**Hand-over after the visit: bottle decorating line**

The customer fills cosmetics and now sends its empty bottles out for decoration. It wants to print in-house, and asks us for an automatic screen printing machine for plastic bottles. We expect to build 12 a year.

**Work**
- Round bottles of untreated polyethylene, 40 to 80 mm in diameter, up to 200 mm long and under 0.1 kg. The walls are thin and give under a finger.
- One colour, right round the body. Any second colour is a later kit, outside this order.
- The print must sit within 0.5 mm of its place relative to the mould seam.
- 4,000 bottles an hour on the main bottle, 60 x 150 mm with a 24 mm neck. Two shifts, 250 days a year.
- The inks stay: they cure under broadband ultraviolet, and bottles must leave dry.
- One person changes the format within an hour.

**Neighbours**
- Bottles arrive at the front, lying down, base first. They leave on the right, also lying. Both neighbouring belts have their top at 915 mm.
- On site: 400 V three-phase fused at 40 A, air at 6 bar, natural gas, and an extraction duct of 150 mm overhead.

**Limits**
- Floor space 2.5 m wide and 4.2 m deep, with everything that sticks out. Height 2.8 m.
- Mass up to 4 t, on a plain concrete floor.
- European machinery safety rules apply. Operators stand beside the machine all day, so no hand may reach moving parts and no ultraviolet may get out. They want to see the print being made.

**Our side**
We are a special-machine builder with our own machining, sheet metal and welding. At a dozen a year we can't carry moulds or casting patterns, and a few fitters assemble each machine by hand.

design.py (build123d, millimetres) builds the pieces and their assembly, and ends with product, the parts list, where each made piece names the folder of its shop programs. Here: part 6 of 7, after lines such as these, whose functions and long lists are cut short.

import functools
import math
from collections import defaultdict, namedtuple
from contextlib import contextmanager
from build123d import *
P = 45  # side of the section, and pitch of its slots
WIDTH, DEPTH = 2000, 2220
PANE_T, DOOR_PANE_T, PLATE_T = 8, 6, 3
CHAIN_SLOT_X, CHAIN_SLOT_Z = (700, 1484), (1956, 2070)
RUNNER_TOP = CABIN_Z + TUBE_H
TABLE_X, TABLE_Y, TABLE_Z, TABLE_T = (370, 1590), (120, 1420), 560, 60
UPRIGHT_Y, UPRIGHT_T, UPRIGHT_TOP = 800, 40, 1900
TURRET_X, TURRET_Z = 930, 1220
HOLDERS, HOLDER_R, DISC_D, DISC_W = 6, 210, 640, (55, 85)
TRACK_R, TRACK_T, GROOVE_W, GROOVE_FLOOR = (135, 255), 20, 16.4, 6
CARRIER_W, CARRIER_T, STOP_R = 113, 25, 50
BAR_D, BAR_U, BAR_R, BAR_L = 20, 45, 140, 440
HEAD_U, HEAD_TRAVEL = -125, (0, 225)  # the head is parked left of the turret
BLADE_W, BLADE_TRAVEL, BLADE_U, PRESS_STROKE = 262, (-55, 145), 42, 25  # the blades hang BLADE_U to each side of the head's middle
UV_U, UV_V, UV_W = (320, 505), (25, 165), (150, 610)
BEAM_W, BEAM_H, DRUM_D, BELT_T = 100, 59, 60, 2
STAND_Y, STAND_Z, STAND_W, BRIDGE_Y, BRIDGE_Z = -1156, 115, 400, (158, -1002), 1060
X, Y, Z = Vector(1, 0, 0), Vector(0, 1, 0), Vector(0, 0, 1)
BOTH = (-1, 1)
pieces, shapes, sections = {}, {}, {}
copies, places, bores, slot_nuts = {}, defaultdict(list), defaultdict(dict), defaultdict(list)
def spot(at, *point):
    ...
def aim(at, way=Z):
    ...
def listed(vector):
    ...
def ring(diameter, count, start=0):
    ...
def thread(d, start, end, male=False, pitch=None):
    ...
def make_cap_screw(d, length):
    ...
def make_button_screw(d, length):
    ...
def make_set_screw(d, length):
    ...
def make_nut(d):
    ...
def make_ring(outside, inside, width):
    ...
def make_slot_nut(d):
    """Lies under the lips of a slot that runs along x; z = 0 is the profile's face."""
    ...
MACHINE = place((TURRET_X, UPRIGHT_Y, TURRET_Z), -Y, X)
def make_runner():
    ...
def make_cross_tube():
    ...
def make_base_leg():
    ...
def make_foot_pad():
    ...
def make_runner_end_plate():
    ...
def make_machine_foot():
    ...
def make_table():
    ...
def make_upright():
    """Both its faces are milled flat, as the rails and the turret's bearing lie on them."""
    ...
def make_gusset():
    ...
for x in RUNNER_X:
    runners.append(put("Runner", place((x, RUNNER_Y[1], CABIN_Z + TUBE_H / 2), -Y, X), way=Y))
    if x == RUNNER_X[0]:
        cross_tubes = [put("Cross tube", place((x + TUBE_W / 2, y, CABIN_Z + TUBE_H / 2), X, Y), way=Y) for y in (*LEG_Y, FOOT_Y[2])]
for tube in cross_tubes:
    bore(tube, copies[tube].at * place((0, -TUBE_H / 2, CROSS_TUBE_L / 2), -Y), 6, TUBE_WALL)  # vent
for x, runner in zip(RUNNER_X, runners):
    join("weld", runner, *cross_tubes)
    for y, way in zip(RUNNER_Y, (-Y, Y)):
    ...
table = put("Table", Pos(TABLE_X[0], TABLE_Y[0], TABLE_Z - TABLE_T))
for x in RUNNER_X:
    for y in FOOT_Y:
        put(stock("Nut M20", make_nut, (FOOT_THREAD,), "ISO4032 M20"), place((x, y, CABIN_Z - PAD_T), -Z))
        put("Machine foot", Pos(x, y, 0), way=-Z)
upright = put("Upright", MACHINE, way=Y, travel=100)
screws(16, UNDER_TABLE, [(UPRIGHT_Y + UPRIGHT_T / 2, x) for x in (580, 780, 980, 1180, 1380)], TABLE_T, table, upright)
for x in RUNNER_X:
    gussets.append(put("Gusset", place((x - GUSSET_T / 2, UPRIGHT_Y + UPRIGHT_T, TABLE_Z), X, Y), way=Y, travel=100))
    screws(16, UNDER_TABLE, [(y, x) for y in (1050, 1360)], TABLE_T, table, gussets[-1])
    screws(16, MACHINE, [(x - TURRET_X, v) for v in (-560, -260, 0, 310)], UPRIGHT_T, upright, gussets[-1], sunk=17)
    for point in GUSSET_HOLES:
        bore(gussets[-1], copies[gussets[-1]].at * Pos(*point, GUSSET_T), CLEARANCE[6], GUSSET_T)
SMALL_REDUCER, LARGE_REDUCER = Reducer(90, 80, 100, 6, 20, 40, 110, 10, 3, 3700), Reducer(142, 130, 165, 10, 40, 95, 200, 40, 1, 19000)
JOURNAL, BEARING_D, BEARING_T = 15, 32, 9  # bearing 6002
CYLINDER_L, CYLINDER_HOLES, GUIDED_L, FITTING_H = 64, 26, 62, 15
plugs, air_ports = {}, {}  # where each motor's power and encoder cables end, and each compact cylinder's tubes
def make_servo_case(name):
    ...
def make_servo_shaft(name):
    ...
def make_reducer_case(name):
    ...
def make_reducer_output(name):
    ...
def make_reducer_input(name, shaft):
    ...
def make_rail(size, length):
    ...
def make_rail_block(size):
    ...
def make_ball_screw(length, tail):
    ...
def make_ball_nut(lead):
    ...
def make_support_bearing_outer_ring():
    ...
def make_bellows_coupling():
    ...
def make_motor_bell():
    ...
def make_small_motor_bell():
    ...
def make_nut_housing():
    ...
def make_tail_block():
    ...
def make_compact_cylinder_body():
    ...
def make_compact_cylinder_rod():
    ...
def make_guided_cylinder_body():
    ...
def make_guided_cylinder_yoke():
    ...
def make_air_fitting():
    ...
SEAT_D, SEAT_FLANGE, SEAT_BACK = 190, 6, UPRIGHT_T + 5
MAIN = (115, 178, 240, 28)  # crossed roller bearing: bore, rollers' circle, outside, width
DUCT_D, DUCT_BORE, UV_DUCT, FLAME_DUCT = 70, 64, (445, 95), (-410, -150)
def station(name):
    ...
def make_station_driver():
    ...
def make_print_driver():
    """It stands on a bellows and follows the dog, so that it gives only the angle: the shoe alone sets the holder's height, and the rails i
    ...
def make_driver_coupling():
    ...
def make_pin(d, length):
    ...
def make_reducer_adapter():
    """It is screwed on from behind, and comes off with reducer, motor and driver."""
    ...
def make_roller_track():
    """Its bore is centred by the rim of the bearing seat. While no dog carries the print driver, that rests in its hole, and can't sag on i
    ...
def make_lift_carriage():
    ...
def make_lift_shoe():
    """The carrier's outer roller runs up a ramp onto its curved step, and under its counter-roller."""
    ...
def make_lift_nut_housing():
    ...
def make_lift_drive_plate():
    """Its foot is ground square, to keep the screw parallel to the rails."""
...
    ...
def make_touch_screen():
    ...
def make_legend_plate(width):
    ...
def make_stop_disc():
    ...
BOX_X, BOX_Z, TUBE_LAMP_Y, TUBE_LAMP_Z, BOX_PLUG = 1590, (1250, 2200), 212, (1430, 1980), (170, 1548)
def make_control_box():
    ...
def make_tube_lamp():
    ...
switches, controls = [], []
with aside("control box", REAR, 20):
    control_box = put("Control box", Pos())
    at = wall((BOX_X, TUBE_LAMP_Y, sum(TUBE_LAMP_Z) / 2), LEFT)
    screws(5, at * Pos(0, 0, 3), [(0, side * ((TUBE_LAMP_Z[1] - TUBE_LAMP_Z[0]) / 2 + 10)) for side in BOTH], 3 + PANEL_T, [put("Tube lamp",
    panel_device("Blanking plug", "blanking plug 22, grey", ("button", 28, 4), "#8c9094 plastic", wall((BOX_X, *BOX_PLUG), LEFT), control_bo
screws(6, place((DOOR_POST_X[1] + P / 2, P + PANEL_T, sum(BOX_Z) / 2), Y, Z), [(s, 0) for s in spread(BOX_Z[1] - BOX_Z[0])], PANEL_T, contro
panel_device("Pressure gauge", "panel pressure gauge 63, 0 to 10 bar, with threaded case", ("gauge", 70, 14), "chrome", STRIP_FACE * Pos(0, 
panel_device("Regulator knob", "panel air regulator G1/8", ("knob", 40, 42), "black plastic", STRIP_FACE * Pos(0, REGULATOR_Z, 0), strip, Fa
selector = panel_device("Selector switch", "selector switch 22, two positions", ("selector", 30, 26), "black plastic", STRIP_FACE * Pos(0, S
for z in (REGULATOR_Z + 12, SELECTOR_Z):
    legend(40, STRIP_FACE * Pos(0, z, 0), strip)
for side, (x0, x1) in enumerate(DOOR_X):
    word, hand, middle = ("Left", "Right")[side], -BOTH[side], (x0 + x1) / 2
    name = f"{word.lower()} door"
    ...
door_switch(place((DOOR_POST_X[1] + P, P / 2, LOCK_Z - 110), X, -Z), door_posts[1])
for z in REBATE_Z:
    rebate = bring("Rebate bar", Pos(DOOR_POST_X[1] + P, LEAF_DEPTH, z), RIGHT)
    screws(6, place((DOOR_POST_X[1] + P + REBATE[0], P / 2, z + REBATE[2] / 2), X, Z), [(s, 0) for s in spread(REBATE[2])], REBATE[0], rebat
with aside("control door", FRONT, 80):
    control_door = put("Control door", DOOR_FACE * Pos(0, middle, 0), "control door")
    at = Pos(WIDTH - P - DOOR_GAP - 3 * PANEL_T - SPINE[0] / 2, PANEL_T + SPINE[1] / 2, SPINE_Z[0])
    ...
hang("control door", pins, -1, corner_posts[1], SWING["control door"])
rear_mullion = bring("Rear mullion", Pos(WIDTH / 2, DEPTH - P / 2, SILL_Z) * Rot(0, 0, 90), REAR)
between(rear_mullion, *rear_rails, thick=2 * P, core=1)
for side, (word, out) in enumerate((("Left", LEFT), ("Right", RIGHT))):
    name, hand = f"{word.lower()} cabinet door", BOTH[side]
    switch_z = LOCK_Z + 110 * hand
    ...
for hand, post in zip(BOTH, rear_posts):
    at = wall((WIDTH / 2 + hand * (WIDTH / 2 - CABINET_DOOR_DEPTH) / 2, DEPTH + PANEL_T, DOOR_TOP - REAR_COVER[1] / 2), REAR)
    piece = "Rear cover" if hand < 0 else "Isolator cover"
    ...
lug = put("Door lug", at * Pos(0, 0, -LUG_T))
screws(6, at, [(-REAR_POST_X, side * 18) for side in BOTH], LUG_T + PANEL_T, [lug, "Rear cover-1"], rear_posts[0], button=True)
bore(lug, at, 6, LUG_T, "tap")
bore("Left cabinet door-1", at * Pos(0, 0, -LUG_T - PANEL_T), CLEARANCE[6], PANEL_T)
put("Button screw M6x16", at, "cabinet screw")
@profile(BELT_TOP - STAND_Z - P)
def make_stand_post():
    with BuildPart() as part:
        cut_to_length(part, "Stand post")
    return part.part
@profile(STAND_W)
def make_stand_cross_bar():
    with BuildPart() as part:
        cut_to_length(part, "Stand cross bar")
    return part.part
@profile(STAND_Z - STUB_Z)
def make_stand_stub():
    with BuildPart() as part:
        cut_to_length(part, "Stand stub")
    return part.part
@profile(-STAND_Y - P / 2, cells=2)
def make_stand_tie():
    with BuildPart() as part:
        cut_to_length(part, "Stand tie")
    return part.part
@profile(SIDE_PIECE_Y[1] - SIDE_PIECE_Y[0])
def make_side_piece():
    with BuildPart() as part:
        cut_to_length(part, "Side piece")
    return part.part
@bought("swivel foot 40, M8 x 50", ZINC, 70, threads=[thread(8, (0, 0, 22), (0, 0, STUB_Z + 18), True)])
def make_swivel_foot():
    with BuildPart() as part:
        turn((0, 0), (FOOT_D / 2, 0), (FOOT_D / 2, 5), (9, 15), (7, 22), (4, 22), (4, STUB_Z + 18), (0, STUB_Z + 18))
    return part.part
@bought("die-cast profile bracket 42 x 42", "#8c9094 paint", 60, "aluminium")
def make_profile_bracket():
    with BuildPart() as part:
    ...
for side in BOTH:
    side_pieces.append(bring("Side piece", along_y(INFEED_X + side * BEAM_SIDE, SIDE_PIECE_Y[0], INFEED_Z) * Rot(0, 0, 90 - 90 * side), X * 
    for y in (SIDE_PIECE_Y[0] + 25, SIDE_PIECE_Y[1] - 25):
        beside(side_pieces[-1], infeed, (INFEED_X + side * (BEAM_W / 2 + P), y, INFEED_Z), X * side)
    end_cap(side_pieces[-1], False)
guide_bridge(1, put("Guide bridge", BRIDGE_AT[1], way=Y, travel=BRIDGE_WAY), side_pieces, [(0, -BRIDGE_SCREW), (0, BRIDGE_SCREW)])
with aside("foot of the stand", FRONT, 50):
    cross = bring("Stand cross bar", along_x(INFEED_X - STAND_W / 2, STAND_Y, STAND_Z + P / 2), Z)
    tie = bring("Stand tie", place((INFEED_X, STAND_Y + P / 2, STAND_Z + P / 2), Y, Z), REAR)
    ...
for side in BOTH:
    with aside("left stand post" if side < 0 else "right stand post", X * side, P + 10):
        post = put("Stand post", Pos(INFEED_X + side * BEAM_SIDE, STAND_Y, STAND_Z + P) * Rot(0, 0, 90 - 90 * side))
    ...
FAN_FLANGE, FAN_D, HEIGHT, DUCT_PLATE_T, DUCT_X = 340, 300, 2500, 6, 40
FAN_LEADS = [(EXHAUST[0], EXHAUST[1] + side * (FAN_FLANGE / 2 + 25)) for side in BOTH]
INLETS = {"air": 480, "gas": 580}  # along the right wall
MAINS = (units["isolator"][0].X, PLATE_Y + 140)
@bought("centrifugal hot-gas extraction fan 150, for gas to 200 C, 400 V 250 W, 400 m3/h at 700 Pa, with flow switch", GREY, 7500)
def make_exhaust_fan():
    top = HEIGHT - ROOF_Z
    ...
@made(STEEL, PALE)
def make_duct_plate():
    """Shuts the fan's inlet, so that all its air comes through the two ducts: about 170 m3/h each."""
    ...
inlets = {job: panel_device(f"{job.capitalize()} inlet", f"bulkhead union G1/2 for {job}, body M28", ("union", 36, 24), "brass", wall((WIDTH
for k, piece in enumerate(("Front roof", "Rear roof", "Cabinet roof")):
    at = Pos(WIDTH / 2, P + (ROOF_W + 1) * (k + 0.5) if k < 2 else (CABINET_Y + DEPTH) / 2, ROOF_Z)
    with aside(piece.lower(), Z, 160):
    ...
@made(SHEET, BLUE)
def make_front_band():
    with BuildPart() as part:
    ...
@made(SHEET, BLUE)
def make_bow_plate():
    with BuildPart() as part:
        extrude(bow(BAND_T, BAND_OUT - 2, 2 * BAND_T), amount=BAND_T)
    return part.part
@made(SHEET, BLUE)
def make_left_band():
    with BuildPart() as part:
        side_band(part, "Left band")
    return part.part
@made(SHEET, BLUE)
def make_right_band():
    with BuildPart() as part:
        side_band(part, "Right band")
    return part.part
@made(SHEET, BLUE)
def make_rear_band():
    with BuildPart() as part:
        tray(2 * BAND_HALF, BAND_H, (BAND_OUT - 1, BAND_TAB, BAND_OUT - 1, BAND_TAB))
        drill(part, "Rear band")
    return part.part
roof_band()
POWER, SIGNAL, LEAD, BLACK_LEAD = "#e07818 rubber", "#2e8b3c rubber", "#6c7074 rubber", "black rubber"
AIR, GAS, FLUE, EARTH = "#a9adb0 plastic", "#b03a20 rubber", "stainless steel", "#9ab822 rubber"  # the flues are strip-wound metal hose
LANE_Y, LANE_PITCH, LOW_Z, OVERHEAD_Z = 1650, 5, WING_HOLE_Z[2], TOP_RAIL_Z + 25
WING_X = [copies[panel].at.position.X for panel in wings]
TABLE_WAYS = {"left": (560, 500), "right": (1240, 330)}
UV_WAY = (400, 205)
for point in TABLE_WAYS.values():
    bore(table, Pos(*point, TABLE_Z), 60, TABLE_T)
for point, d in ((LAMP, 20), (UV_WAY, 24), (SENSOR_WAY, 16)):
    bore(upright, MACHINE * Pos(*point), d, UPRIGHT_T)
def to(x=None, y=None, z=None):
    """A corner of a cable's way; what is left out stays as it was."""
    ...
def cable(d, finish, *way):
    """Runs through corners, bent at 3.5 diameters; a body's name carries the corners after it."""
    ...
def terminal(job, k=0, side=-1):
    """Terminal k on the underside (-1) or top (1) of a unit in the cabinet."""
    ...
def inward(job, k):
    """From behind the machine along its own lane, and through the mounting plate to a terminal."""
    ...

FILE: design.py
def link(d, first, second, rise, k=(0, 2), shift=0):
    """A wire inside the cabinet, from the top of one unit to the top of another; shift moves its start along a row."""
    start, end = terminal(first, k[0], 1) + X * shift, terminal(second, k[1], 1)
    if abs(start.Z - end.Z) < 200:
        cable(d, BLACK_LEAD, start, to(z=max(start.Z, end.Z) + rise), to(end.X, end.Y), end)
    else:
        cable(d, BLACK_LEAD, start, to(z=start.Z + rise), to(y=PLATE_Y + 290), to(x=end.X, z=end.Z + rise), to(y=end.Y), end)


def round_loop(at, r):
    """Corners round the half circle over at's origin, from +x to -x."""
    return [spot(at, x, y, 0) for x, y in ring(2 * r / math.cos(math.radians(15)), 12, 15)[:6]]


def cross_chain_way(k):
    """Through the head's long chain, from its driven end to the tray."""
    loop = round_loop(copies[cross_chain].at * Pos(0, 0, 11 + 11 * k), CROSS_CHAIN_R)
    return [to(y=loop[0].Y), to(z=loop[0].Z) if k < 2 else to(), *loop, to(x=CROSS_CHAIN_X - CROSS_CHAIN_LEGS[0] - 32), "frame", to(y=1150 + 10 * k, z=loop[-1].Z)]


for rotor, sockets in plugs.items():
    for k, (body, at) in enumerate(sockets):
        out = at.position + aim(at, Z if "belt" in rotor else Y) * (45 + 22 * (1 - k))
        way = {
            "squeegee screw": [to(z=WING_HOLE_Z[0]), to(x=WING_X[0] + 12 - 24 * k, y=820)],
            "burner screw": [out, to(y=820), to(x=WING_X[0] + 12 - 24 * k, z=WING_HOLE_Z[1])],
            "screen screw": [to(z=WING_HOLE_Z[0]), to(x=WING_X[1] - 12 + 24 * k, y=830)],
            "squeegee along screw": [out, *cross_chain_way(k)],
            "print spin rotor": [out, to(y=1230), "frame", to(y=1330, z=out.Z + 140), to(y=1420, z=out.Z)],
            "infeed belt": [to(x=TABLE_WAYS["left"][0] - 18 + 10 * k), to(y=TABLE_WAYS["left"][1]), to(z=LOW_Z)],
            "outfeed belt": [to(y=OUTFEED_LEADS[k][0]), to(x=WIDTH + 80, z=OUTFEED_LEADS[k][1]), to(x=WING_X[1] + 20), to(z=LOW_Z)],
        }.get(rotor, [out])
        cable((12 if "turret" in rotor else 9, 7)[k], (POWER, SIGNAL)[k], body, at.position, *way, *inward(rotor, 3 * k + 1))

# Mains, 24 V and the bus, inside the cabinet
cable(20, BLACK_LEAD, (*MAINS, ROOF_Z + 32), to(z=2150), to(y=PLATE_Y + 25), terminal("isolator", 1, 1))
for chain_of_units, d in ((("isolator", "breakers", "filter", "contactor 1", "contactor 2", "branches"), 18), (("controller", "I/O", "safety", "burner"), 5)):
    for first, second in zip(chain_of_units, chain_of_units[1:]):
        link(d, first, second, *((110, (3, 5)) if d > 5 else (60, (2, 0))))
link(5, "breakers", "24 V", 130, (7, 7))
link(10, "breakers", "lamp contactor", 190, (1, 0))
link(10, "lamp contactor", "ballast", 230, (6, 1))
link(4, "I/O", "lamp contactor", 70, (5, 4))
link(4, "I/O", "ballast", 90, (3, 3))
cable(8, BLACK_LEAD, (*TRANSFORMER, RUNNER_TOP + PLATE_T + 270), to(z=620), to(y=2020, z=ROW_Z[2] + 260), to(*tuple(terminal("ballast", 5, 1))[:2]), terminal("ballast", 5, 1))
link(8, "24 V", "protector", 60)
for k, (job, slot) in enumerate((("controller", 4), ("I/O", 1), ("I/O", 4), ("safety", 1), ("burner", 1), ("fan", 1))):
    link(5, "protector", job, 70 + 8 * k, (3 + k, slot))
link(4, "safety", "lamp contactor", 80, (6, 7))
link(4, "safety", "ballast", 100, (3, 6))
link(4, "safety", "contactor 1", 70, (7, 7))
link(4, "safety", "contactor 2", 90, (8, 8))
axes = [job for _, _, jobs in CABINET_ROWS[:2] for job in jobs]
for k, job in enumerate(axes):  # each has a breaker and a lead of its own
    link(12 if "turret" in job else 10, "branches", job, 90, (1, 0), BRANCH_PITCH * (k - len(axes) // 2))
for source, d, rise, slots in (("controller", 5, 50, (8, 6)), ("safety", 5, 35, (5, 3)), ("protector", 6, 65, (1, 7))):  # bus, safe torque off, and 24 V, each from drive to drive
    for first, second in zip([source, *axes], axes):
        link(d, first, second, rise, slots)
for job, (plug, k) in {"safety": ("supply", 4), "I/O": ("inputs", 7), "burner": ("inputs", 8)}.items():
    start = spot(BOARD_AT, *BOARD_PLUGS[plug], BOARD_T)
    cable(5, LEAD, start, to(y=PLATE_Y + 80), to(z=ROW_Z[1] + 200 + 10 * k), to(*tuple(terminal(job, k, 1))[:2]), terminal(job, k, 1))


def under_table(job, k):
    """Corners from socket k on the side of a unit on the table, down through the table."""
    (_, _, size, *_), (x, y) = TABLE_UNITS[job]
    hole_x, hole_y = TABLE_WAYS["left" if x < TURRET_X else "right"]
    start, down = (x + 25 + 10 * k, y + size[1] / 2 * (1 if y < hole_y else -1)), (hole_x + (12 if job != "valves" else -12), hole_y + 8 * k - 8)
    return [(*start, TABLE_Z + 45), (start[0], down[1], TABLE_Z + 45), (*down, TABLE_Z + 45), (*down, LOW_Z - 10 * k)]


def on_table(job, k, d, finish, *way):
    cable(d, finish, *under_table(job, k), *way)


for plug, job, k in (("gas 1", "gas", 0), ("gas 2", "gas", 1), ("shutter", "shutter", 0), ("dump", "air", 0)):
    end = spot(BOARD_AT, *BOARD_PLUGS[plug], BOARD_T)
    on_table(job, k, 5, LEAD, to(y=LANE_Y), to(x=end.X), to(z=CABLE_WAY_Z[1]), to(y=PLATE_Y + 70), to(z=end.Z), end)
on_table("valves", 1, 7, LEAD, *inward("I/O", 0))
on_table("gate", 0, 4, LEAD, *inward("I/O", 9))
on_table("flame", 0, 5, LEAD, *inward("controller", 7))

# Protective earth: from the isolator to the bar, and from there to each lug
link(6, "isolator", "earth", 110, (7, 1))
above, below = iter(range(3, 9)), iter(range(9))
for piece, (body, lug) in earths.items():
    if lug.Y < PLATE_Y:
        cable(5, EARTH, lug, to(z=LOW_Z - 40) if lug.Z < TABLE_Z else to(y=lug.Y + 40), *([] if lug.Z < TABLE_Z else [to(TURRET_X + UV_DUCT[0] - 28, 760, TURRET_Z + UV_DUCT[1] - 28)]), *inward("earth", next(below)))
    elif body != "frame" or piece in (mounting_plates[0], mullion):
        end = terminal("earth", k := next(above), 1)
        way = [to(z=260), "frame", to(x=abs(WIDTH * (lug.X > WIDTH / 2) - 90), y=lug.Y + 70)] if body != "frame" else [to(y=lug.Y + 130)]
        cable(5, EARTH, body, lug, *way, to(z=EARTH_Z + 14 + 8 * k), to(y=PLATE_Y + 114 + 8 * k), to(x=end.X), to(y=end.Y), end)
    else:  # transformer, floor, roof and rear covers; a cover's lead is long enough to stand it aside
        end = terminal("earth", k := next(below))
        way = [to(y=DEPTH - 60 - 8 * k), to(z=LOW_Z - 120), to(x=lug.X - 60)] if lug.Y > DEPTH - P else []
        cable(5, EARTH, lug, *way, to(z=UNDER_BAR_Z + 6 * k), to(x=end.X), to(y=end.Y), end)

# Sensors, lamps and controls
cable(4, LEAD, spot(copies[photocell].at, 0, 0, 34), to(x=TABLE_WAYS["left"][0]), to(y=TABLE_WAYS["left"][1] + 15), to(z=LOW_Z), *inward("I/O", 1))
cable(4, LEAD, spot(copies[nozzle].at, 0, 0, 38), to(z=BRIDGE_Z + 70), to(x=TABLE_WAYS["left"][0]), to(z=1000), to(y=TABLE_WAYS["left"][1] - 15), to(z=LOW_Z - 20), *inward("I/O", 2))
cable(5, LEAD, spot(copies[barrier].at, -TUNNEL_HALF - BARRIER_T, 0, 0), to(x=TABLE_WAYS["left"][0] - 20), to(y=TABLE_WAYS["left"][1] + 8), to(z=LOW_Z + 10), *inward("safety", 7))
cable(5, LEAD, (BOX_X - 22, TUBE_LAMP_Y, TUBE_LAMP_Z[0]), to(z=BOX_Z[0] - 50), to(x=WING_X[1] - 20), to(z=LOW_Z), *inward("I/O", 3))
for k, (start, job, slot, d) in enumerate((
        (spot(copies[touch_panel].at, 100, -60, -60), "controller", 1, 7), (spot(copies[lamp].at, 0, 0, -50), "I/O", 4, 4),
        (spot(copies[controls[4]].at, 0, 0, -50), "I/O", 5, 7), (spot(copies[controls[9]].at, 0, 0, -50), "I/O", 6, 7), (spot(copies[stop_button].at, 0, 0, -52), "safety", 0, 5),
        (spot(copies[touch_panel].at, 70, -60, -60), "protector", 1, 5))):
    cable(d, LEAD, "control door", start, to(y=95 + 10 * k), to(x=WIDTH - 2 * P), to(z=BOX_Z[0] - 100), "frame", to(z=LOW_Z + 20 - 10 * k), to(x=WING_X[1]), *inward(job, slot))
for row in (controls[:5], controls[5:]):
    for first, second in zip(row, row[1:]):
        cable(3, LEAD, "control door", spot(copies[first].at, 8, 10, -50), to(y=70), to(x=copies[second].at.position.X - 8), spot(copies[second].at, -8, 10, -50))
for k, start in enumerate(switches[:2]):
    cable(6, LEAD, start, to(y=120 + 10 * k), to(z=OVERHEAD_Z + 10 + 7 * k), to(x=WING_X[1] + 10 * k), *inward("safety", 1 + k))
cable(5, LEAD, switches[2], to(x=WING_X[1] - 8), to(z=LOW_Z - 22), *inward("safety", 3))
for k, start in enumerate(switches[3:]):
    end = terminal("safety", 4 + k)
    cable(5, LEAD, start, to(y=2080), to(x=end.X, z=end.Z - 80), to(y=end.Y), end)
cable(4, LEAD, spot(copies[selector].at, 0, 0, -50), to(y=100), to(z=LOW_Z), to(x=WING_X[0]), *inward("I/O", 7))
for k, (x, y) in enumerate(FAN_LEADS):  # its flow switch, and its motor
    way = [to(z=OVERHEAD_Z - 40), *inward("breakers", 1)] if k else [to(z=OVERHEAD_Z - 60), to(x=x + 160), *inward("burner", 4)]
    cable((5, 7)[k], LEAD, (x, EXHAUST[1] + BOTH[k] * FAN_D / 2, ROOF_Z + 50), to(y=y), *way)
link(4, "burner", "lamp contactor", 70, (6, 5))  # the flow switch's second contact
cable(6, "white rubber", spot(MACHINE, *LAMP, UV_W[0] - LAMP_HOLDER_L), *inward("ballast", 0))
cable(6, "white rubber", spot(MACHINE, *LAMP, PARTITION_W + UV_END_T + LAMP_HOLDER_L), spot(MACHINE, *LAMP, UV_W[1] - 80), spot(MACHINE, *LAMP_LEAD, UV_W[1] - 80), to(y=UPRIGHT_Y - 90),
      to(TURRET_X + UV_WAY[0] + 5, z=TURRET_Z + UV_WAY[1]), *inward("ballast", 2))
for start, (u, v), job, k in ((spot(copies[thermostat].at, 0, 0, 14), (0, -7), "lamp contactor", 1), (spot(pivot, 0, -6, -VANE_L), (0, 7), "safety", 6)):
    cable(4, LEAD, start, *([to(z=TURRET_Z + UV_WAY[1])] if v < 0 else []), to(y=UPRIGHT_Y - 35), to(TURRET_X + UV_WAY[0] + u, z=TURRET_Z + UV_WAY[1] + v), *inward(job, k))
cable(4, LEAD, spot(copies[mark_sensor].at, 0, 0, 34), spot(MACHINE, *SENSOR_WAY, BLADE_W), *inward("controller", 4))
cable(5, LEAD, "burner", spot(copies["Spark electrode-1"].at, -12, 0, 6), to(x=TURRET_X + BURNER_U - 60), to(y=UPRIGHT_Y - HOSE_WAY_W + 8, z=TURRET_Z + ARM_V + 35), to(x=TURRET_X + MIXER_KNOB[0]), to(z=TURRET_Z + ARM_V - 50),
      to(x=WING_X[0] + 110), "frame", to(x=WING_X[0], z=1250), to(y=800), to(z=WING_HOLE_Z[1] - 20), *inward("burner", 1))
cable(5, LEAD, "squeegee", spot(HEAD_AT, -92, 801, HEAD_FACE + 30), to(z=CHAIN_SLOT_Z[1] - 8), *cross_chain_way(2), *inward("I/O", 8))

# Air, gas and extraction
(VALVES_X, VALVES_Y), (AIR_X, AIR_Y), (GAS_X, GAS_Y) = [TABLE_UNITS[job][1] for job in ("valves", "air", "gas")]


def air_port(job, x=0):
    """On top of a unit on the table."""
    (_, _, size, *_), point = TABLE_UNITS[job]
    return Vector(point[0] + x, point[1], TABLE_Z + size[2] - 8)


for k, job in enumerate(("shutter", "gate")):  # at the full pressure, ahead of the strip's regulator
    end = air_port(job, 24)
    cable(6, AIR, air_port("air", 50 - 100 * k), to(z=TABLE_Z + 180), to(end.X, end.Y), end)

for job, finish in (("air", AIR), ("gas", GAS)):
    on_table(job, 2, 10, finish, to(y=INLETS[job]), to(x=WIDTH - 150), to(x=WIDTH - 80, z=360), spot(copies[inlets[job]].at, 0, 0, -22))
regulator, gauge = [spot(copies[f"{name}-1"].at, 0, 0, -22) for name in ("Regulator knob", "Pressure gauge")]
for job, k, side in (("air", 1, -1), ("valves", 2, 1)):  # the strip's regulator sets the force of the clamps
    on_table(job, k, 8, AIR, to(y=138 + 8 * side), to(x=regulator.X + 6 * side), to(z=regulator.Z), to(y=regulator.Y))
cable(4, AIR, regulator + Z * 7, to(y=70), to(z=gauge.Z), gauge)
for k, start in enumerate(air_ports["gate"]):
    end = air_port("gate", -24 + 12 * k)
    cable(6, AIR, start, to(z=BRIDGE_Z - 40 + 10 * k), to(y=50 + 10 * k), to(x=GUARD_TUBES[k][0]), to(z=GUARD_TUBES[k][1]), to(y=200 + 10 * k), to(z=700 - 10 * k), to(x=1000 - 10 * k), to(end.X, end.Y), end)
start = spot(copies[nozzle].at, 0, 10, 15)
cable(6, AIR, start, to(y=start.Y + 50), to(z=BRIDGE_Z + 40), to(x=600), to(z=670), to(y=100), to(x=VALVES_X - 46), to(y=VALVES_Y), air_port("valves", -46))
SHEATH = spot(MACHINE, 0, -110, UNION_W + 70)
cable(30, BLACK_LEAD, (VALVES_X, VALVES_Y, TABLE_Z + 62), to(z=760), to(SHEATH.X, SHEATH.Y, 900), SHEATH)  # twelve tubes in one sheath
for (angle, w), (x, y) in zip(UNION_PORTS, ring(18, 9) + ring(7, 3)):  # each tube leaves its elbow along the stator, and passes beside the torque arm
    (u, v), = ring(78, 1, angle)
    cable(6, AIR, spot(MACHINE, u, v, w + 5), to(y=SHEATH.Y + y), to(x=SHEATH.X + x, z=SHEATH.Z + 45), to(z=SHEATH.Z))
for k in range(HOLDERS):
    turned, over, front = MACHINE * Rot(0, 0, k * 360 / HOLDERS), BAR_R + 52, BRIDGE_W + 55
    for u, port, w in zip((-8, 8), air_ports[f"clamp {k + 1}"], (BRIDGE_W - 8, BRIDGE_W - CYLINDER_L + 8)):
        cable(6, AIR, f"carrier {k + 1}", port, spot(turned, u, over, w), spot(turned, u, over, front),
              "turret", spot(turned, u, 75, front), spot(turned, u, 75, COLUMN_W + 20), spot(turned, u, 39, COLUMN_W + 20))
    # The bottle's air is teed off the tube that shuts the clamp, and so is let out as it opens
    blower = (BLOWER_U, BAR_R + 36)
    cable(4, AIR, f"carrier {k + 1}", spot(turned, -8, over, front - 20), spot(turned, *blower, front - 10), spot(turned, *blower, BRIDGE_W + BRIDGE_T / 2 + 8))
    cable(4, AIR, f"carrier {k + 1}", spot(turned, *blower, BRIDGE_W + BRIDGE_T / 2 - 8), spot(turned, *blower, BRIDGE_W - 15), f"clamp {k + 1}", spot(turned, 0, HOLDER_R, BRIDGE_W - 40), spot(turned, 0, HOLDER_R, TAIL_W + TAIL_T + SWIVEL_L))
cable(6, AIR, "squeegee", spot(HEAD_AT, -60, 801, HEAD_FACE + 30), to(z=TURRET_Z + HEAD_V[1] + 30), to(y=UPRIGHT_Y - HEAD_FACE - CHAIN[1] - 15), to(x=copies[head_valve].at.position.X), spot(copies[head_valve].at, 0, -7, 30))
cable(6, AIR, "squeegee", spot(copies[head_valve].at, 0, 7, 22), to(y=UPRIGHT_Y), to(x=TURRET_X + HEAD_U - 80), *cross_chain_way(3), to(y=1440), to(z=LOW_Z + 40), to(x=TABLE_WAYS["right"][0]), to(y=TABLE_WAYS["right"][1] + 18),
      to(z=TABLE_Z + 220), to(AIR_X, AIR_Y), to(z=TABLE_Z + 142))
for lane, (k, lifts) in enumerate((k, lifts) for k in range(len(presses)) for lifts in (False, True)):
    loop, valve = round_loop(copies[chain].at * Pos(0, 0, 11 + 11 * lane), CHAIN[2])[::-1], spot(copies[f"Squeegee regulator-{k + 1}"].at, 0, 0, 24)
    way = ["squeegee", spot(HEAD_AT, -50, 765, HEAD_FACE + 11 + 11 * lane), to(z=TURRET_Z + 735), to(x=loop[0].X), *loop, to(z=valve.Z + 36 + 4 * lane)]
    end = spot(copies[presses[k]].at, 41.5, 0, GUIDED_L - 12 if lifts else 20)
    down = [to(y=valve.Y - 50 - 15 * lifts, z=end.Z - 20), "squeegee along", (end.X, end.Y - 40, end.Z), end]
    if lifts:
        cable(6, AIR, *way, to(y=valve.Y - 40), to(x=valve.X), to(z=valve.Z - 60), *down)
    else:  # the way down passes a regulator
        cable(6, AIR, *way, to(y=valve.Y), to(x=valve.X), valve + Z * 22)
        cable(6, AIR, "squeegee", valve - Z * 22, to(z=valve.Z - 60), *down)
cable(4, AIR, spot(pivot, 0, 10, -20), to(z=TURRET_Z + UV_WAY[1]), to(x=TURRET_X + UV_WAY[0] - 6), to(y=1440), to(z=LOW_Z + 60), to(x=TABLE_WAYS["right"][0]), to(y=TABLE_WAYS["right"][1] - 18),
      to(z=TABLE_Z + 130), to(*tuple(air_port("shutter", -24))[:2]), air_port("shutter", -24))
knob = spot(copies["Gas mixer knob-1"].at, 0, 0, -22)
end = air_port("flame", 24)
on_table("air", 3, 8, AIR, to(TABLE_WAYS["left"][0] + 8, TABLE_WAYS["left"][1] - 20), to(z=TABLE_Z + 140), to(end.X, end.Y), end)
for k, side in enumerate(BOTH):  # the flame's air: from its valve to the hood's regulator, and on to the mixer, in tubes of bore 8
    end = air_port("gas", -30) if k else air_port("flame", -24)
    way = [to(end.X, end.Y, 950), end]
    cable(10, AIR, "burner", knob + X * 6 * side, to(y=UPRIGHT_Y - HOSE_WAY_W - 3), to(z=TURRET_Z + ARM_V - 75 - 12 * k), to(x=GAS_X + 50), "frame", to(x=GAS_X - 40, z=1150 - 30 * k), *way)
cable(14, GAS, "burner", spot(copies["Gas fitting-1"].at, 0, 0, 24), to(y=UPRIGHT_Y - FLUE_W - 55), to(z=TURRET_Z + ARM_V - 115), to(x=GAS_X - 10), "frame", to(x=GAS_X - 120, z=1120), to(x=GAS_X + 20, y=GAS_Y, z=900), to(z=TABLE_Z + 102))  # the mixture's hose, bore 10
for spigot, end in zip(spigots, fan_spigots):
    start, body = spot(copies[spigot].at, 0, 0, 10), copies[spigot].body
    way = ["frame", to(z=TURRET_Z + FLAME_DUCT[1])] if body == "burner" else []
    cable(DUCT_D, FLUE, body, start, *way, to(y=EXHAUST[1]), to(z=1850), to(x=copies[end].at.position.X, z=2100), spot(copies[end].at, 0, 0, 10))


# ---------------------------------------------------------------- assembly

def reach(names, way):
    """How far these copies travel along way to come clear of their seat."""
    spans = []
    for name in names:
        own = aim(copies[name].at.inverse(), way)
        size = box_of(copies[name].piece).size
        spans.append(sum(abs(a * b) for a, b in zip(own, size)))
    return round(max(spans) + 10)


@functools.cache
def box_of(piece):
    return shapes[piece]().bounding_box()


def order(steps):
    """The steps of assembly. Each profile is first loaded with its slot nuts on the bench."""
    result = []
    for entry in steps:
        if "group" in entry:
            result.append({"group": entry["group"], "steps": order(entry["steps"])})
            continue
        first = entry["put"][0]
        entry = {**entry, "travel": entry["travel"] or reach(entry["put"], entry["from"])}
        if slot_nuts.get(first):
            slide_in = {"put": slot_nuts[first], "from": listed(aim(copies[first].at)), "travel": sections[copies[first].piece][1] + 20}
            result.append({"group": f"{first} with nuts", "steps": [{"put": [first]}, slide_in]})
            entry["put"] = [f"@{first} with nuts"]
        words = [word for word in ("in_place", "path") if word in entry] or ["from", "travel"]
        result.append({word: entry[word] for word in ("put", *words)})
    return result


def parts_list():
    """The pieces in use; bought ones list the tapped holes that the hole table gives them."""
    result = {}
    for name in places:
        tapped = [thread(h.d, h.at, listed(Vector(h.at) - Vector(h.axis) * h.depth), pitch=h.pitch) for h in bores[name].values() if h.kind == "tap"]
        result[name] = dict(pieces[name])
        if tapped and "bought" in pieces[name]:
            result[name]["threads"] = pieces[name].get("threads", []) + tapped
    return result


SEATS = [  # of the rolling bearings and the pilots of turret and holders: piece, band on the size as drawn, and a point on each seat
    ("Spindle housing", "H7", [(0, 0, SPINDLE_W[0] + 6), (0, 0, SPINDLE_W[1] - 6)]), ("Spindle", "js6", [(10, 0, sum(SPINDLE_W) / 2)]),
    ("Turret hub", "h6", [(MAIN[0] / 2, 0, sum(HUB_W) / 2)]), ("Bearing seat", "H7", [(0, 0, SEAT_FLANGE + 2), (0, 0, -SEAT_BACK / 2)]),
    ("Bearing seat", "h7", [(SEAT_D / 2, 0, -SEAT_BACK / 2), (TRACK_R[0], 0, SEAT_FLANGE / 2)]), ("Roller track", "H8", [(0, 0, TRACK_T / 2)]),
    ("Upright", "H8", [(u, v, -UPRIGHT_T / 2) for u, v in ((0, 0), station("flame"), station("cure"))]), ("Reducer adapter", "h7", [(SMALL_REDUCER.pilot / 2, 0, 3)]),
    ("Holder carrier", "H7", [(0, v, CARRIER_T / 2) for v in (0, POST_V)]), ("Lift post", "h6", [(POST_SEAT / 2, 0, CARRIER_W + CARRIER_T / 2)]),
    ("Tailstock", "H7", [(0, 0, 8)]), ("Neck cone", "h6", [(JOURNAL / 2, 0, TAIL_W + 8)]),
    *[(piece, "h6", [(JOURNAL / 2, 0, side * (BEAM_W + END_T) / 2) for side in BOTH]) for piece in ("Drive roller", "Idler roller")]]

DRIVE_FACES = {piece: [{"at": [side * width / 2, 0, (CHUCK_W + CONE_W[0]) / 2], "place": 0.02} for side in BOTH] for piece, width in (("Spindle", FLATS), ("Base chuck", CHUCK_SLOT))}


def bands(piece):
    return [{"at": listed(at), "size": size} for name, size, points in SEATS if name == piece for at in points] + DRIVE_FACES.get(piece, [])


def each(piece, shape):
    return [at * shape for at in places[piece]]


if __name__ == "__main__":
    assembly = Compound(children=[
        *each("Runner", make_runner()),  # Runner
        *each("Cross tube", make_cross_tube()),  # Cross tube
        *each("Runner end plate", make_runner_end_plate()),  # Runner end plate
        *each("Base leg", make_base_leg()),  # Base leg
        *each("Foot pad", make_foot_pad()),  # Foot pad
        places["Table"][0] * make_table(),  # Table-1
        *each("Nut M20", make_nut(20)),  # Nut M20
        *each("Machine foot", make_machine_foot()),  # Machine foot
        places["Upright"][0] * make_upright(),  # Upright-1
        *each("Cap screw M16x90", make_cap_screw(16, 90)),  # Cap screw M16x90
        *each("Gusset", make_gusset()),  # Gusset
        *each("Cap screw M16x50", make_cap_screw(16, 50)),  # Cap screw M16x50
        *each("Spin reducer case", make_reducer_case("Spin reducer")),  # Spin reducer case
        *each("Spin reducer output", make_reducer_output("Spin reducer")),  # Spin reducer output
        *each("Spin reducer input", make_reducer_input("Spin reducer", 14)),  # Spin reducer input
        *each("Servo case", make_servo_case("Servo")),  # Servo case
        *each("Servo shaft", make_servo_shaft("Servo")),  # Servo shaft
        *each("Cap screw M6x20", make_cap_screw(6, 20)),  # Cap screw M6x20
        *each("Station driver", make_station_driver()),  # Station driver
        *each("Set screw M8x12", make_set_screw(8, 12)),  # Set screw M8x12
        *each("Reducer adapter", make_reducer_adapter()),  # Reducer adapter
        *each("Cap screw M6x25", make_cap_screw(6, 25)),  # Cap screw M6x25
        *each("Cap screw M8x40", make_cap_screw(8, 40)),  # Cap screw M8x40
        *each("Profile rail 20x270", make_rail(20, 270)),  # Profile rail 20x270
        *each("Cap screw M5x20", make_cap_screw(5, 20)),  # Cap screw M5x20
        *each("Rail block 20", make_rail_block(20)),  # Rail block 20
        *each("Stop block", make_stop_block()),  # Stop block
        places["Lift carriage"][0] * make_lift_carriage(),  # Lift carriage-1
        places["Lift nut housing"][0] * make_lift_nut_housing(),  # Lift nut housing-1
        places["Lift shoe"][0] * make_lift_shoe(),  # Lift shoe-1
        *each("Cap screw M8x25", make_cap_screw(8, 25)),  # Cap screw M8x25
        *each("Grooved pin 5x50", make_pin(5, 50)),  # Grooved pin 5x50
        *each("Cap screw M5x16", make_cap_screw(5, 16)),  # Cap screw M5x16
        places["Lift drive plate"][0] * make_lift_drive_plate(),  # Lift drive plate-1
        *each("Cap screw M10x50", make_cap_screw(10, 50)),  # Cap screw M10x50
        *each("Support bearing outer ring", make_support_bearing_outer_ring()),  # Support bearing outer ring
        *each("Support bearing inner ring", make_ring(25, 15, 25)),  # Support bearing inner ring
        *each("Cap screw M6x35", make_cap_screw(6, 35)),  # Cap screw M6x35
        places["Ball screw 20x10x165"][0] * make_ball_screw(165, False),  # Ball screw 20x10x165-1
        places["Ball nut 20x10"][0] * make_ball_nut(10),  # Ball nut 20x10-1
        *each("Lock nut M15", make_ring(25, 15, 12)),  # Lock nut M15
        *each("Bellows coupling", make_bellows_coupling()),  # Bellows coupling
        *each("Motor bell", make_motor_bell()),  # Motor bell
        places["Braked servo case"][0] * make_servo_case("Braked servo"),  # Braked servo case-1
        places["Braked servo shaft"][0] * make_servo_shaft("Braked servo"),  # Braked servo shaft-1
        *each("Cap screw M6x110", make_cap_screw(6, 110)),  # Cap screw M6x110
        places["Driver coupling"][0] * make_driver_coupling(),  # Driver coupling-1
        places["Print driver"][0] * make_print_driver(),  # Print driver-1
        *each("Profile rail 20x360", make_rail(20, 360)),  # Profile rail 20x360
        *each("Cap screw M8x16", make_cap_screw(8, 16)),  # Cap screw M8x16
        *each("Slide carriage", make_slide_carriage()),  # Slide carriage
        *each("Nut housing", make_nut_housing()),  # Nut housing
        *each("Loader arm", make_loader_arm()),  # Loader arm
        *each("Ball screw 20x20x380", make_ball_screw(380, False)),  # Ball screw 20x20x380
        *each("Ball nut 20x20", make_ball_nut(20)),  # Ball nut 20x20
        *each("Small motor bell", make_small_motor_bell()),  # Small motor bell
        *each("Small braked servo case", make_servo_case("Small braked servo")),  # Small braked servo case
        *each("Small braked servo shaft", make_servo_shaft("Small braked servo")),  # Small braked servo shaft
        *each("Cap screw M5x110", make_cap_screw(5, 110)),  # Cap screw M5x110
        *each("Cradle", make_cradle()),  # Cradle
        *each("Button screw M4x8", make_button_screw(4, 8)),  # Button screw M4x8
        places["Burner arm"][0] * make_burner_arm(),  # Burner arm-1
        places["Burner drive plate"][0] * make_burner_drive_plate(),  # Burner drive plate-1
        *each("Cap screw M10x35", make_cap_screw(10, 35)),  # Cap screw M10x35
        places["Ball screw 20x20x230"][0] * make_ball_screw(230, False),  # Ball screw 20x20x230-1
        places["Bearing seat"][0] * make_bearing_seat(),  # Bearing seat-1
        places["Roller track"][0] * make_roller_track(),  # Roller track-1
        places["Turret reducer case"][0] * make_reducer_case("Turret reducer"),  # Turret reducer case-1
        places["Turret reducer output"][0] * make_reducer_output("Turret reducer"),  # Turret reducer output-1
        places["Turret reducer input"][0] * make_reducer_input("Turret reducer", 32),  # Turret reducer input-1
        places["Turret braked servo case"][0] * make_servo_case("Turret braked servo"),  # Turret braked servo case-1
        places["Turret braked servo shaft"][0] * make_servo_shaft("Turret braked servo"),  # Turret braked servo shaft-1
        places["Main bearing outer ring"][0] * make_main_bearing_outer_ring(),  # Main bearing outer ring-1
        places["Main bearing inner ring"][0] * make_main_bearing_inner_ring(),  # Main bearing inner ring-1
        places["Turret hub"][0] * make_turret_hub(),  # Turret hub-1
        places["Turret disc"][0] * make_turret_disc(),  # Turret disc-1
        *each("Profile rail 15x150", make_rail(15, 150)),  # Profile rail 15x150
        *each("Cap screw M4x16", make_cap_screw(4, 16)),  # Cap screw M4x16
        *each("Rail block 15", make_rail_block(15)),  # Rail block 15
        *each("Cap screw M8x60", make_cap_screw(8, 60)),  # Cap screw M8x60
        places["Locking assembly"][0] * make_locking_assembly(),  # Locking assembly-1
        places["Turret column"][0] * make_turret_column(),  # Turret column-1
        *each("Cap screw M6x65", make_cap_screw(6, 65)),  # Cap screw M6x65
        *each("Holder carrier", make_holder_carrier()),  # Holder carrier
        *each("Spindle housing", make_spindle_housing()),  # Spindle housing
        *each("Bearing 7004 outer ring", make_ring(42, 27.2, 12)),  # Bearing 7004 outer ring
        *each("Bearing 7004 inner ring", make_ring(27, 20, 12)),  # Bearing 7004 inner ring
        *each("Spindle", make_spindle()),  # Spindle
        *each("Lock nut M20", make_ring(27, 20, 8)),  # Lock nut M20
        *each("Spindle dog", make_spindle_dog()),  # Spindle dog
        *each("Lift post", make_lift_post()),  # Lift post
        *each("Large washer M8", make_ring(24, 8.4, 2)),  # Large washer M8
        *each("Cam follower", make_cam_follower()),  # Cam follower
        *each("Holder bar", make_holder_bar()),  # Holder bar
        *each("Cap screw M4x20", make_cap_screw(4, 20)),  # Cap screw M4x20
        *each("Ejector sleeve", make_ejector_sleeve()),  # Ejector sleeve
        *each("Ejector pin", make_ejector_pin()),  # Ejector pin
        *each("Base chuck", make_base_chuck()),  # Base chuck
        *each("Ball plunger", make_ball_plunger()),  # Ball plunger
        *each("Bottle", make_bottle()),  # Bottle
        *each("Compact cylinder body", make_compact_cylinder_body()),  # Compact cylinder body
        *each("Compact cylinder rod", make_compact_cylinder_rod()),  # Compact cylinder rod
        *each("Air fitting", make_air_fitting()),  # Air fitting
        *each("Clamp bridge", make_clamp_bridge()),  # Clamp bridge
        *each("Tailstock", make_tailstock()),  # Tailstock
        *each("Wrapped bush", make_ring(23, 20.06, 30)),  # Wrapped bush
        *each("Bearing 3202 outer ring", make_ring(35, 22.2, 16)),  # Bearing 3202 outer ring
        *each("Bearing 3202 inner ring", make_ring(22, 15, 16)),  # Bearing 3202 inner ring
        *each("Neck cone", make_neck_cone()),  # Neck cone
        *each("Air inlet stator", make_air_inlet_stator()),  # Air inlet stator
        *each("Air inlet rotor", make_air_inlet_rotor()),  # Air inlet rotor
        *each("Cap screw M4x12", make_cap_screw(4, 12)),  # Cap screw M4x12
        *each("Bottle regulator", make_bottle_regulator()),  # Bottle regulator
        places["Union rotor"][0] * make_union_rotor(),  # Union rotor-1
        places["Union stator"][0] * make_union_stator(),  # Union stator-1
        places["Torque arm"][0] * make_torque_arm(),  # Torque arm-1
        *each("Cap screw M5x12", make_cap_screw(5, 12)),  # Cap screw M5x12
        *each("Rail riser", make_rail_riser()),  # Rail riser
        *each("Cap screw M8x50", make_cap_screw(8, 50)),  # Cap screw M8x50
        *each("Profile rail 20x1160", make_rail(20, 1160)),  # Profile rail 20x1160
        *each("End stop", make_end_stop()),  # End stop
        *each("Buffer 30x18", make_buffer(30, 18, 8)),  # Buffer 30x18
        places["Rating plate"][0] * make_rating_plate(),  # Rating plate-1
        *each("Button screw M6x12", make_button_screw(6, 12)),  # Button screw M6x12
        places["Left screen plate"][0] * make_left_screen_plate(),  # Left screen plate-1
        places["Right screen plate"][0] * make_right_screen_plate(),  # Right screen plate-1
        places["Head plate"][0] * make_head_plate(),  # Head plate-1
        places["Left head cheek"][0] * make_left_head_cheek(),  # Left head cheek-1
        places["Right head cheek"][0] * make_right_head_cheek(),  # Right head cheek-1
        *each("Head drive plate", make_head_drive_plate()),  # Head drive plate
        places["Ball screw 20x20x700"][0] * make_ball_screw(700, True),  # Ball screw 20x20x700-1
        *each("Tail block", make_tail_block()),  # Tail block
        *each("Bearing 6002 outer ring", make_ring(32, 20.6, 9)),  # Bearing 6002 outer ring
        *each("Bearing 6002 inner ring", make_ring(20.4, 15, 9)),  # Bearing 6002 inner ring
        places["Ball screw 20x20x440"][0] * make_ball_screw(440, True),  # Ball screw 20x20x440-1
        places["Screen cross bar"][0] * make_screen_cross_bar(),  # Screen cross bar-1
        *each("Screen arm", make_screen_arm()),  # Screen arm
        *each("Screen clamp", make_screen_clamp()),  # Screen clamp
        *each("Nut M6", make_nut(6)),  # Nut M6
        places["Bar block"][0] * make_bar_block(),  # Bar block-1
        *each("Head bar", make_head_bar()),  # Head bar
        *each("Cap screw M8x45", make_cap_screw(8, 45)),  # Cap screw M8x45
        *each("Buffer sleeve 43", make_ring(40, 25, 43)),  # Buffer sleeve 43
        places["Squeegee slide"][0] * make_squeegee_slide(),  # Squeegee slide-1
        *each("Housed bush", make_housed_bush()),  # Housed bush
        places["Slide nut housing"][0] * make_slide_nut_housing(),  # Slide nut housing-1
        *each("Guided cylinder body", make_guided_cylinder_body()),  # Guided cylinder body
        *each("Guided cylinder yoke", make_guided_cylinder_yoke()),  # Guided cylinder yoke
        *each("Blade stem", make_blade_stem()),  # Blade stem
        *each("Blade holder", make_blade_holder()),  # Blade holder
        places["Squeegee blade"][0] * make_squeegee_blade(),  # Squeegee blade-1
        *each("Blade clamp bar", make_blade_clamp_bar()),  # Blade clamp bar
        *each("Button screw M5x20", make_button_screw(5, 20)),  # Button screw M5x20
        places["Flood blade"][0] * make_flood_blade(),  # Flood blade-1
        places["Slide guard"][0] * make_slide_guard(),  # Slide guard-1
        *each("Button screw M5x12", make_button_screw(5, 12)),  # Button screw M5x12
        places["Ball screw 20x20x376"][0] * make_ball_screw(376, True),  # Ball screw 20x20x376-1
        places["Small servo case"][0] * make_servo_case("Small servo"),  # Small servo case-1
        places["Small servo shaft"][0] * make_servo_shaft("Small servo"),  # Small servo shaft-1
        *each("Buffer sleeve 7", make_ring(40, 25, 7)),  # Buffer sleeve 7
        places["Head front plate"][0] * make_head_front_plate(),  # Head front plate-1
        *each("Ball knob", make_ball_knob()),  # Ball knob
        *each("Squeegee regulator", make_box_unit("Squeegee regulator", 36, 44, 44)),  # Squeegee regulator
        *each("Button screw M5x10", make_button_screw(5, 10)),  # Button screw M5x10
        places["Head cable chain"][0] * make_head_cable_chain(),  # Head cable chain-1
        places["Head valve island"][0] * make_box_unit("Head valve island", 70, 36, 60),  # Head valve island-1
        places["Head air valve"][0] * make_head_air_valve(),  # Head air valve-1
        places["Chain tray"][0] * make_chain_tray(),  # Chain tray-1
        places["Screen mesh"][0] * make_screen_mesh(),  # Screen mesh-1
        places["Screen frame"][0] * make_screen_frame(),  # Screen frame-1
        *each("Clamping lever", make_clamping_lever()),  # Clamping lever
        places["Right drive cover"][0] * make_right_drive_cover(),  # Right drive cover-1
        places["Left drive cover"][0] * make_left_drive_cover(),  # Left drive cover-1
        places["Burner"][0] * make_burner(),  # Burner-1
        places["Burner ribbon"][0] * make_burner_ribbon(),  # Burner ribbon-1
        places["Gallery plug"][0] * make_fitting(16, 6),  # Gallery plug-1
        places["Gas fitting"][0] * make_fitting(16, 24),  # Gas fitting-1
        places["Spark electrode"][0] * make_spark_electrode(),  # Spark electrode-1
        *each("Duct spigot", make_duct_spigot()),  # Duct spigot
        places["Hood post"][0] * make_hood_post(),  # Hood post-1
        places["Burner hood"][0] * make_burner_hood(),  # Burner hood-1
        places["Gas mixer knob"][0] * make_panel_device("knob", 36, 40, 22),  # Gas mixer knob-1
        *each("Fixing nut", make_fixing_nut(False, 22)),  # Fixing nut
        places["Sensor post"][0] * make_sensor_post(),  # Sensor post-1
        places["Register sensor"][0] * make_sensor(),  # Register sensor-1
        places["UV bracket"][0] * make_uv_bracket(),  # UV bracket-1
        places["UV rear plate"][0] * make_uv_rear_plate(),  # UV rear plate-1
        *each("Earth lug", make_earth_lug()),  # Earth lug
        *each("Mica washer", make_ring(12, 5.3, 1)),  # Mica washer
        places["UV reflector"][0] * make_uv_reflector(),  # UV reflector-1
        places["UV mask"][0] * make_uv_mask(),  # UV mask-1
        places["UV baffle"][0] * make_uv_baffle(),  # UV baffle-1
        places["UV partition"][0] * make_uv_partition(),  # UV partition-1
        *each("UV lamp holder", make_uv_lamp_holder()),  # UV lamp holder
        places["UV lamp"][0] * make_uv_lamp(),  # UV lamp-1
        places["UV front plate"][0] * make_uv_front_plate(),  # UV front plate-1
        places["UV floor"][0] * make_uv_floor(),  # UV floor-1
        places["UV housing"][0] * make_uv_housing(),  # UV housing-1
        places["UV shutter"][0] * make_uv_shutter(),  # UV shutter-1
        places["Shutter actuator body"][0] * make_shutter_actuator_body(),  # Shutter actuator body-1
        places["Shutter actuator shaft"][0] * make_shutter_actuator_shaft(),  # Shutter actuator shaft-1
        *each("Cap screw M4x60", make_cap_screw(4, 60)),  # Cap screw M4x60
        places["Set screw M5x6"][0] * make_set_screw(5, 6),  # Set screw M5x6-1
        places["Grooved pin 8x20"][0] * make_pin(8, 20),  # Grooved pin 8x20-1
        places["Thermostat"][0] * make_thermostat(),  # Thermostat-1
        *each("Short post", make_short_post()),  # Short post
        *each("Cap screw M8x80", make_cap_screw(8, 80)),  # Cap screw M8x80
        places["Bottle nest"][0] * make_bottle_nest(),  # Bottle nest-1
        places["Photocell"][0] * make_sensor(),  # Photocell-1
        places["Unloading ramp"][0] * make_unloading_ramp(),  # Unloading ramp-1
        *each("Button screw M8x20", make_button_screw(8, 20)),  # Button screw M8x20
        *each("Outfeed post", make_outfeed_post()),  # Outfeed post
        places["Outfeed beam"][0] * make_outfeed_beam(),  # Outfeed beam-1
        *each("Drive roller", make_drive_roller()),  # Drive roller
        *each("Idler roller", make_idler_roller()),  # Idler roller
        places["Conveyor belt 900"][0] * make_belt(900),  # Conveyor belt 900-1
        *each("Roller plate", make_roller_plate()),  # Roller plate
        *each("Slot nut M8", make_slot_nut(8)),  # Slot nut M8
        *each("Bearing cap", make_bearing_cap()),  # Bearing cap
        *each("Short roller plate", make_short_roller_plate()),  # Short roller plate
        *each("Tension block", make_tension_block()),  # Tension block
        *each("Button screw M6x16", make_button_screw(6, 16)),  # Button screw M6x16
        *each("Slot nut M6", make_slot_nut(6)),  # Slot nut M6
        *each("Set screw M5x35", make_set_screw(5, 35)),  # Set screw M5x35
        *each("Safety washer M8", make_ring(13, 8.4, 0.8)),  # Safety washer M8
        *each("End cap 45x90", make_end_cap(2)),  # End cap 45x90
        *each("Spacer sleeve", make_ring(20, 6.6, 13)),  # Spacer sleeve
        *each("Outfeed guide", make_outfeed_guide()),  # Outfeed guide
        places["Outfeed tray"][0] * make_outfeed_tray(),  # Outfeed tray-1
        *each("Nut M5", make_nut(5)),  # Nut M5
        places["Outfeed tunnel"][0] * make_outfeed_tunnel(),  # Outfeed tunnel-1
        *each("Infeed post", make_infeed_post()),  # Infeed post
        places["Infeed beam"][0] * make_infeed_beam(),  # Infeed beam-1
        places["Conveyor belt 1930"][0] * make_belt(1930),  # Conveyor belt 1930-1
        *each("Gear motor case", make_gear_motor_case()),  # Gear motor case
        *each("Gear motor shaft", make_gear_motor_shaft()),  # Gear motor shaft
        *each("End cap 45x45", make_end_cap(1)),  # End cap 45x45
        *each("Bottle guide", make_bottle_guide()),  # Bottle guide
        *each("Guide rod", make_guide_rod()),  # Guide rod
        places["Infeed tunnel"][0] * make_infeed_tunnel(),  # Infeed tunnel-1
        *each("Tunnel post", make_tunnel_post()),  # Tunnel post
        places["Queue barrier"][0] * make_queue_barrier(),  # Queue barrier-1
        places["Wide side piece"][0] * make_wide_side_piece(),  # Wide side piece-1
        *each("Cap screw M8x100", make_cap_screw(8, 100)),  # Cap screw M8x100
        places["Gate bracket"][0] * make_gate_bracket(),  # Gate bracket-1
        places["Buffer 12x5"][0] * make_buffer(12, 5, 6),  # Buffer 12x5-1
        places["Infeed guard plate"][0] * make_infeed_guard_plate(),  # Infeed guard plate-1
        places["Infeed guard hood"][0] * make_infeed_guard_hood(),  # Infeed guard hood-1
        places["Infeed guard pane"][0] * make_infeed_guard_pane(),  # Infeed guard pane-1
        places["Infeed guard floor"][0] * make_infeed_guard_floor(),  # Infeed guard floor-1
        places["Deduster bridge"][0] * make_deduster_bridge(),  # Deduster bridge-1
        places["Ionising nozzle"][0] * make_ionising_nozzle(),  # Ionising nozzle-1

        places["Nut M12"][0] * make_nut(12),  # Nut M12-1
        places["Shutter valve"][0] * make_box_unit("Shutter valve", 70, 40, 50),  # Shutter valve-1
        places["Gate valve"][0] * make_box_unit("Gate valve", 70, 50, 70),  # Gate valve-1
        places["Flame air valve"][0] * make_box_unit("Flame air valve", 70, 50, 90),  # Flame air valve-1
        places["Valve island"][0] * make_box_unit("Valve island", 170, 90, 70),  # Valve island-1
        places["Air unit"][0] * make_box_unit("Air unit", 130, 70, 150),  # Air unit-1
        places["Gas train"][0] * make_box_unit("Gas train", 120, 70, 110),  # Gas train-1
        *each("Front rail", make_front_rail()),  # Front rail
        *each("Rear rail", make_rear_rail()),  # Rear rail
        *each("Bulkhead rail", make_bulkhead_rail()),  # Bulkhead rail
        places["Cabinet bottom rail"][0] * make_cabinet_bottom_rail(),  # Cabinet bottom rail-1
        *each("Corner post", make_corner_post()),  # Corner post
        *each("Cabinet post", make_cabinet_post()),  # Cabinet post
        *each("Rear post", make_rear_post()),  # Rear post
        *each("Side rail", make_side_rail()),  # Side rail
        *each("Bulkhead post", make_bulkhead_post()),  # Bulkhead post
        places["Cabinet top rail"][0] * make_cabinet_top_rail(),  # Cabinet top rail-1
        *each("Door post", make_door_post()),  # Door post
        places["Cabinet mullion"][0] * make_cabinet_mullion(),  # Cabinet mullion-1
        places["Strip sill"][0] * make_strip_sill(),  # Strip sill-1
        places["Control sill"][0] * make_control_sill(),  # Control sill-1
        places["Door sill"][0] * make_door_sill(),  # Door sill-1
        places["Left bulkhead"][0] * make_left_bulkhead(),  # Left bulkhead-1
        *each("Wiring duct", make_wiring_duct()),  # Wiring duct
        *each("Edge trim 80x80", make_edge_trim(80, 80, 40, 2)),  # Edge trim 80x80
        places["Right bulkhead"][0] * make_right_bulkhead(),  # Right bulkhead-1
        places["Bulkhead header"][0] * make_bulkhead_header(),  # Bulkhead header-1
        places["Chain driver"][0] * make_chain_driver(),  # Chain driver-1
        places["Cross cable chain"][0] * make_cross_cable_chain(),  # Cross cable chain-1
        places["Fixed chain run"][0] * make_fixed_chain_run(),  # Fixed chain run-1
        places["Drive mounting plate"][0] * make_drive_mounting_plate(),  # Drive mounting plate-1
        *each("Edge trim 800x70", make_edge_trim(800, 70, 20, 5)),  # Edge trim 800x70
        places["Supply mounting plate"][0] * make_supply_mounting_plate(),  # Supply mounting plate-1
        places["Cabinet floor"][0] * make_cabinet_floor(),  # Cabinet floor-1
        places["Lamp transformer"][0] * make_lamp_transformer(),  # Lamp transformer-1
        *each("Nut M8", make_nut(8)),  # Nut M8
        places["Servo drive 4 kW"][0] * make_box_unit("Servo drive 4 kW", 100, 260, 220),  # Servo drive 4 kW-1
        *each("Servo drive 1 kW", make_box_unit("Servo drive 1 kW", 60, 200, 180)),  # Servo drive 1 kW
        *each("Servo drive 400 W", make_box_unit("Servo drive 400 W", 45, 200, 180)),  # Servo drive 400 W
        *each("Belt inverter", make_box_unit("Belt inverter", 70, 150, 150)),  # Belt inverter
        places["Branch breaker row"][0] * make_box_unit("Branch breaker row", 702, 90, 75),  # Branch breaker row-1
        *each("Contactor", make_box_unit("Contactor", 55, 120, 130)),  # Contactor
        places["Mains filter"][0] * make_box_unit("Mains filter", 80, 250, 100),  # Mains filter-1
        places["Breaker row"][0] * make_box_unit("Breaker row", 144, 90, 75),  # Breaker row-1
        places["Isolator"][0] * make_box_unit("Isolator", 70, 110, 90),  # Isolator-1
        places["Power supply"][0] * make_box_unit("Power supply", 80, 125, 130),  # Power supply-1
        places["Circuit protector"][0] * make_box_unit("Circuit protector", 70, 125, 110),  # Circuit protector-1
        places["Motion controller"][0] * make_box_unit("Motion controller", 100, 150, 110),  # Motion controller-1
        places["Terminal row"][0] * make_box_unit("Terminal row", 108, 100, 70),  # Terminal row-1
        places["Safety relay"][0] * make_box_unit("Safety relay", 90, 110, 115),  # Safety relay-1
        places["Burner control"][0] * make_box_unit("Burner control", 100, 160, 110),  # Burner control-1
        places["Lamp ballast"][0] * make_box_unit("Lamp ballast", 110, 380, 260),  # Lamp ballast-1
        places["Cabinet fan"][0] * make_box_unit("Cabinet fan", 110, 150, 80),  # Cabinet fan-1
        places["Earth bar"][0] * make_box_unit("Earth bar", 50, 140, 70),  # Earth bar-1
        places["Lamp contactor"][0] * make_box_unit("Lamp contactor", 45, 80, 90),  # Lamp contactor-1
        *each("Slot nut M5", make_slot_nut(5)),  # Slot nut M5
        *each("Board spacer", make_board_spacer()),  # Board spacer
        places["Valve board"][0] * make_valve_board(),  # Valve board-1
        *each("Cap screw M3x8", make_cap_screw(3, 8)),  # Cap screw M3x8
        *each("Corner panel", make_corner_panel()),  # Corner panel
        places["Left bay panel"][0] * make_left_bay_panel(),  # Left bay panel-1
        *each("Window bracket", make_window_bracket()),  # Window bracket
        *each("Side window", make_side_window()),  # Side window
        *each("Window seal", make_window_seal()),  # Window seal
        *each("Window washer", make_ring(40, 6.6, 3)),  # Window washer
        *each("Button screw M6x20", make_button_screw(6, 20)),  # Button screw M6x20
        places["Side panel"][0] * make_side_panel(),  # Side panel-1
        *each("Filler panel", make_filler_panel()),  # Filler panel
        places["Right bay panel"][0] * make_right_bay_panel(),  # Right bay panel-1
        places["Service cover"][0] * make_service_cover(),  # Service cover-1
        places["Gauge strip"][0] * make_gauge_strip(),  # Gauge strip-1
        *each("Lead gland", make_panel_device("gland", 30, 24, 22)),  # Lead gland
        places["Control box"][0] * make_control_box(),  # Control box-1
        places["Tube lamp"][0] * make_tube_lamp(),  # Tube lamp-1
        places["Blanking plug"][0] * make_panel_device("button", 28, 4, 22),  # Blanking plug-1
        places["Pressure gauge"][0] * make_panel_device("gauge", 70, 14, 63),  # Pressure gauge-1
        places["Ring nut M63"][0] * make_fixing_nut(False, 63),  # Ring nut M63-1
        places["Regulator knob"][0] * make_panel_device("knob", 40, 42, 22),  # Regulator knob-1
        *each("Selector switch", make_panel_device("selector", 30, 26, 22)),  # Selector switch
        *each("Contact block", make_fixing_nut(True, 22)),  # Contact block
        *each("Legend plate 40", make_legend_plate(40)),  # Legend plate 40
        *each("Guard lock", make_guard_lock()),  # Guard lock
        *each("Door stile", make_door_stile()),  # Door stile
        *each("Left door rail", make_left_door_rail()),  # Left door rail
        places["Left door window"][0] * make_left_door_window(),  # Left door window-1
        places["Gasket 559x998"][0] * make_gasket(559, 998),  # Gasket 559x998-1
        *each("Guard tongue", make_guard_tongue()),  # Guard tongue
        places["Left door panel"][0] * make_left_door_panel(),  # Left door panel-1
        *each("Left hinge pin", make_hinge_half("Left hinge pin", 1, 0)),  # Left hinge pin
        *each("Left hinge eye", make_hinge_half("Left hinge eye", 1, 1)),  # Left hinge eye
        *each("Right door rail", make_right_door_rail()),  # Right door rail
        places["Right door window"][0] * make_right_door_window(),  # Right door window-1
        places["Gasket 527x998"][0] * make_gasket(527, 998),  # Gasket 527x998-1
        places["Right door panel"][0] * make_right_door_panel(),  # Right door panel-1
        places["Gasket 527x902"][0] * make_gasket(527, 902),  # Gasket 527x902-1
        *each("Right hinge pin", make_hinge_half("Right hinge pin", -1, 0)),  # Right hinge pin
        *each("Right hinge eye", make_hinge_half("Right hinge eye", -1, 1)),  # Right hinge eye
        *each("Door switch", make_door_switch()),  # Door switch
        *each("Rebate bar", make_rebate_bar()),  # Rebate bar
        places["Control door"][0] * make_control_door(),  # Control door-1
        places["Control door spine"][0] * make_control_door_spine(),  # Control door spine-1
        *each("Lock barrel", make_lock_barrel()),  # Lock barrel
        places["Lock plug 21"][0] * make_lock_plug(21),  # Lock plug 21-1
        *each("Lock cam", make_lock_cam()),  # Lock cam
        *each("Switch magnet", make_switch_magnet()),  # Switch magnet
        places["Touch panel"][0] * make_touch_panel(),  # Touch panel-1
        places["Touch screen"][0] * make_touch_screen(),  # Touch screen-1
        places["Mains lamp"][0] * make_panel_device("button", 30, 16, 22),  # Mains lamp-1
        places["Lamp block"][0] * make_fixing_nut(True, 22),  # Lamp block-1
        *each("Green button", make_panel_device("button", 30, 12, 22)),  # Green button
        places["Amber button"][0] * make_panel_device("button", 30, 12, 22),  # Amber button-1
        places["Blue button"][0] * make_panel_device("button", 30, 12, 22),  # Blue button-1
        *each("Black button", make_panel_device("button", 30, 12, 22)),  # Black button
        *each("Legend plate 200", make_legend_plate(200)),  # Legend plate 200
        places["Red button"][0] * make_panel_device("button", 30, 12, 22),  # Red button-1
        places["Stop disc"][0] * make_stop_disc(),  # Stop disc-1
        places["Emergency stop button"][0] * make_panel_device("mushroom", 40, 42, 22),  # Emergency stop button-1
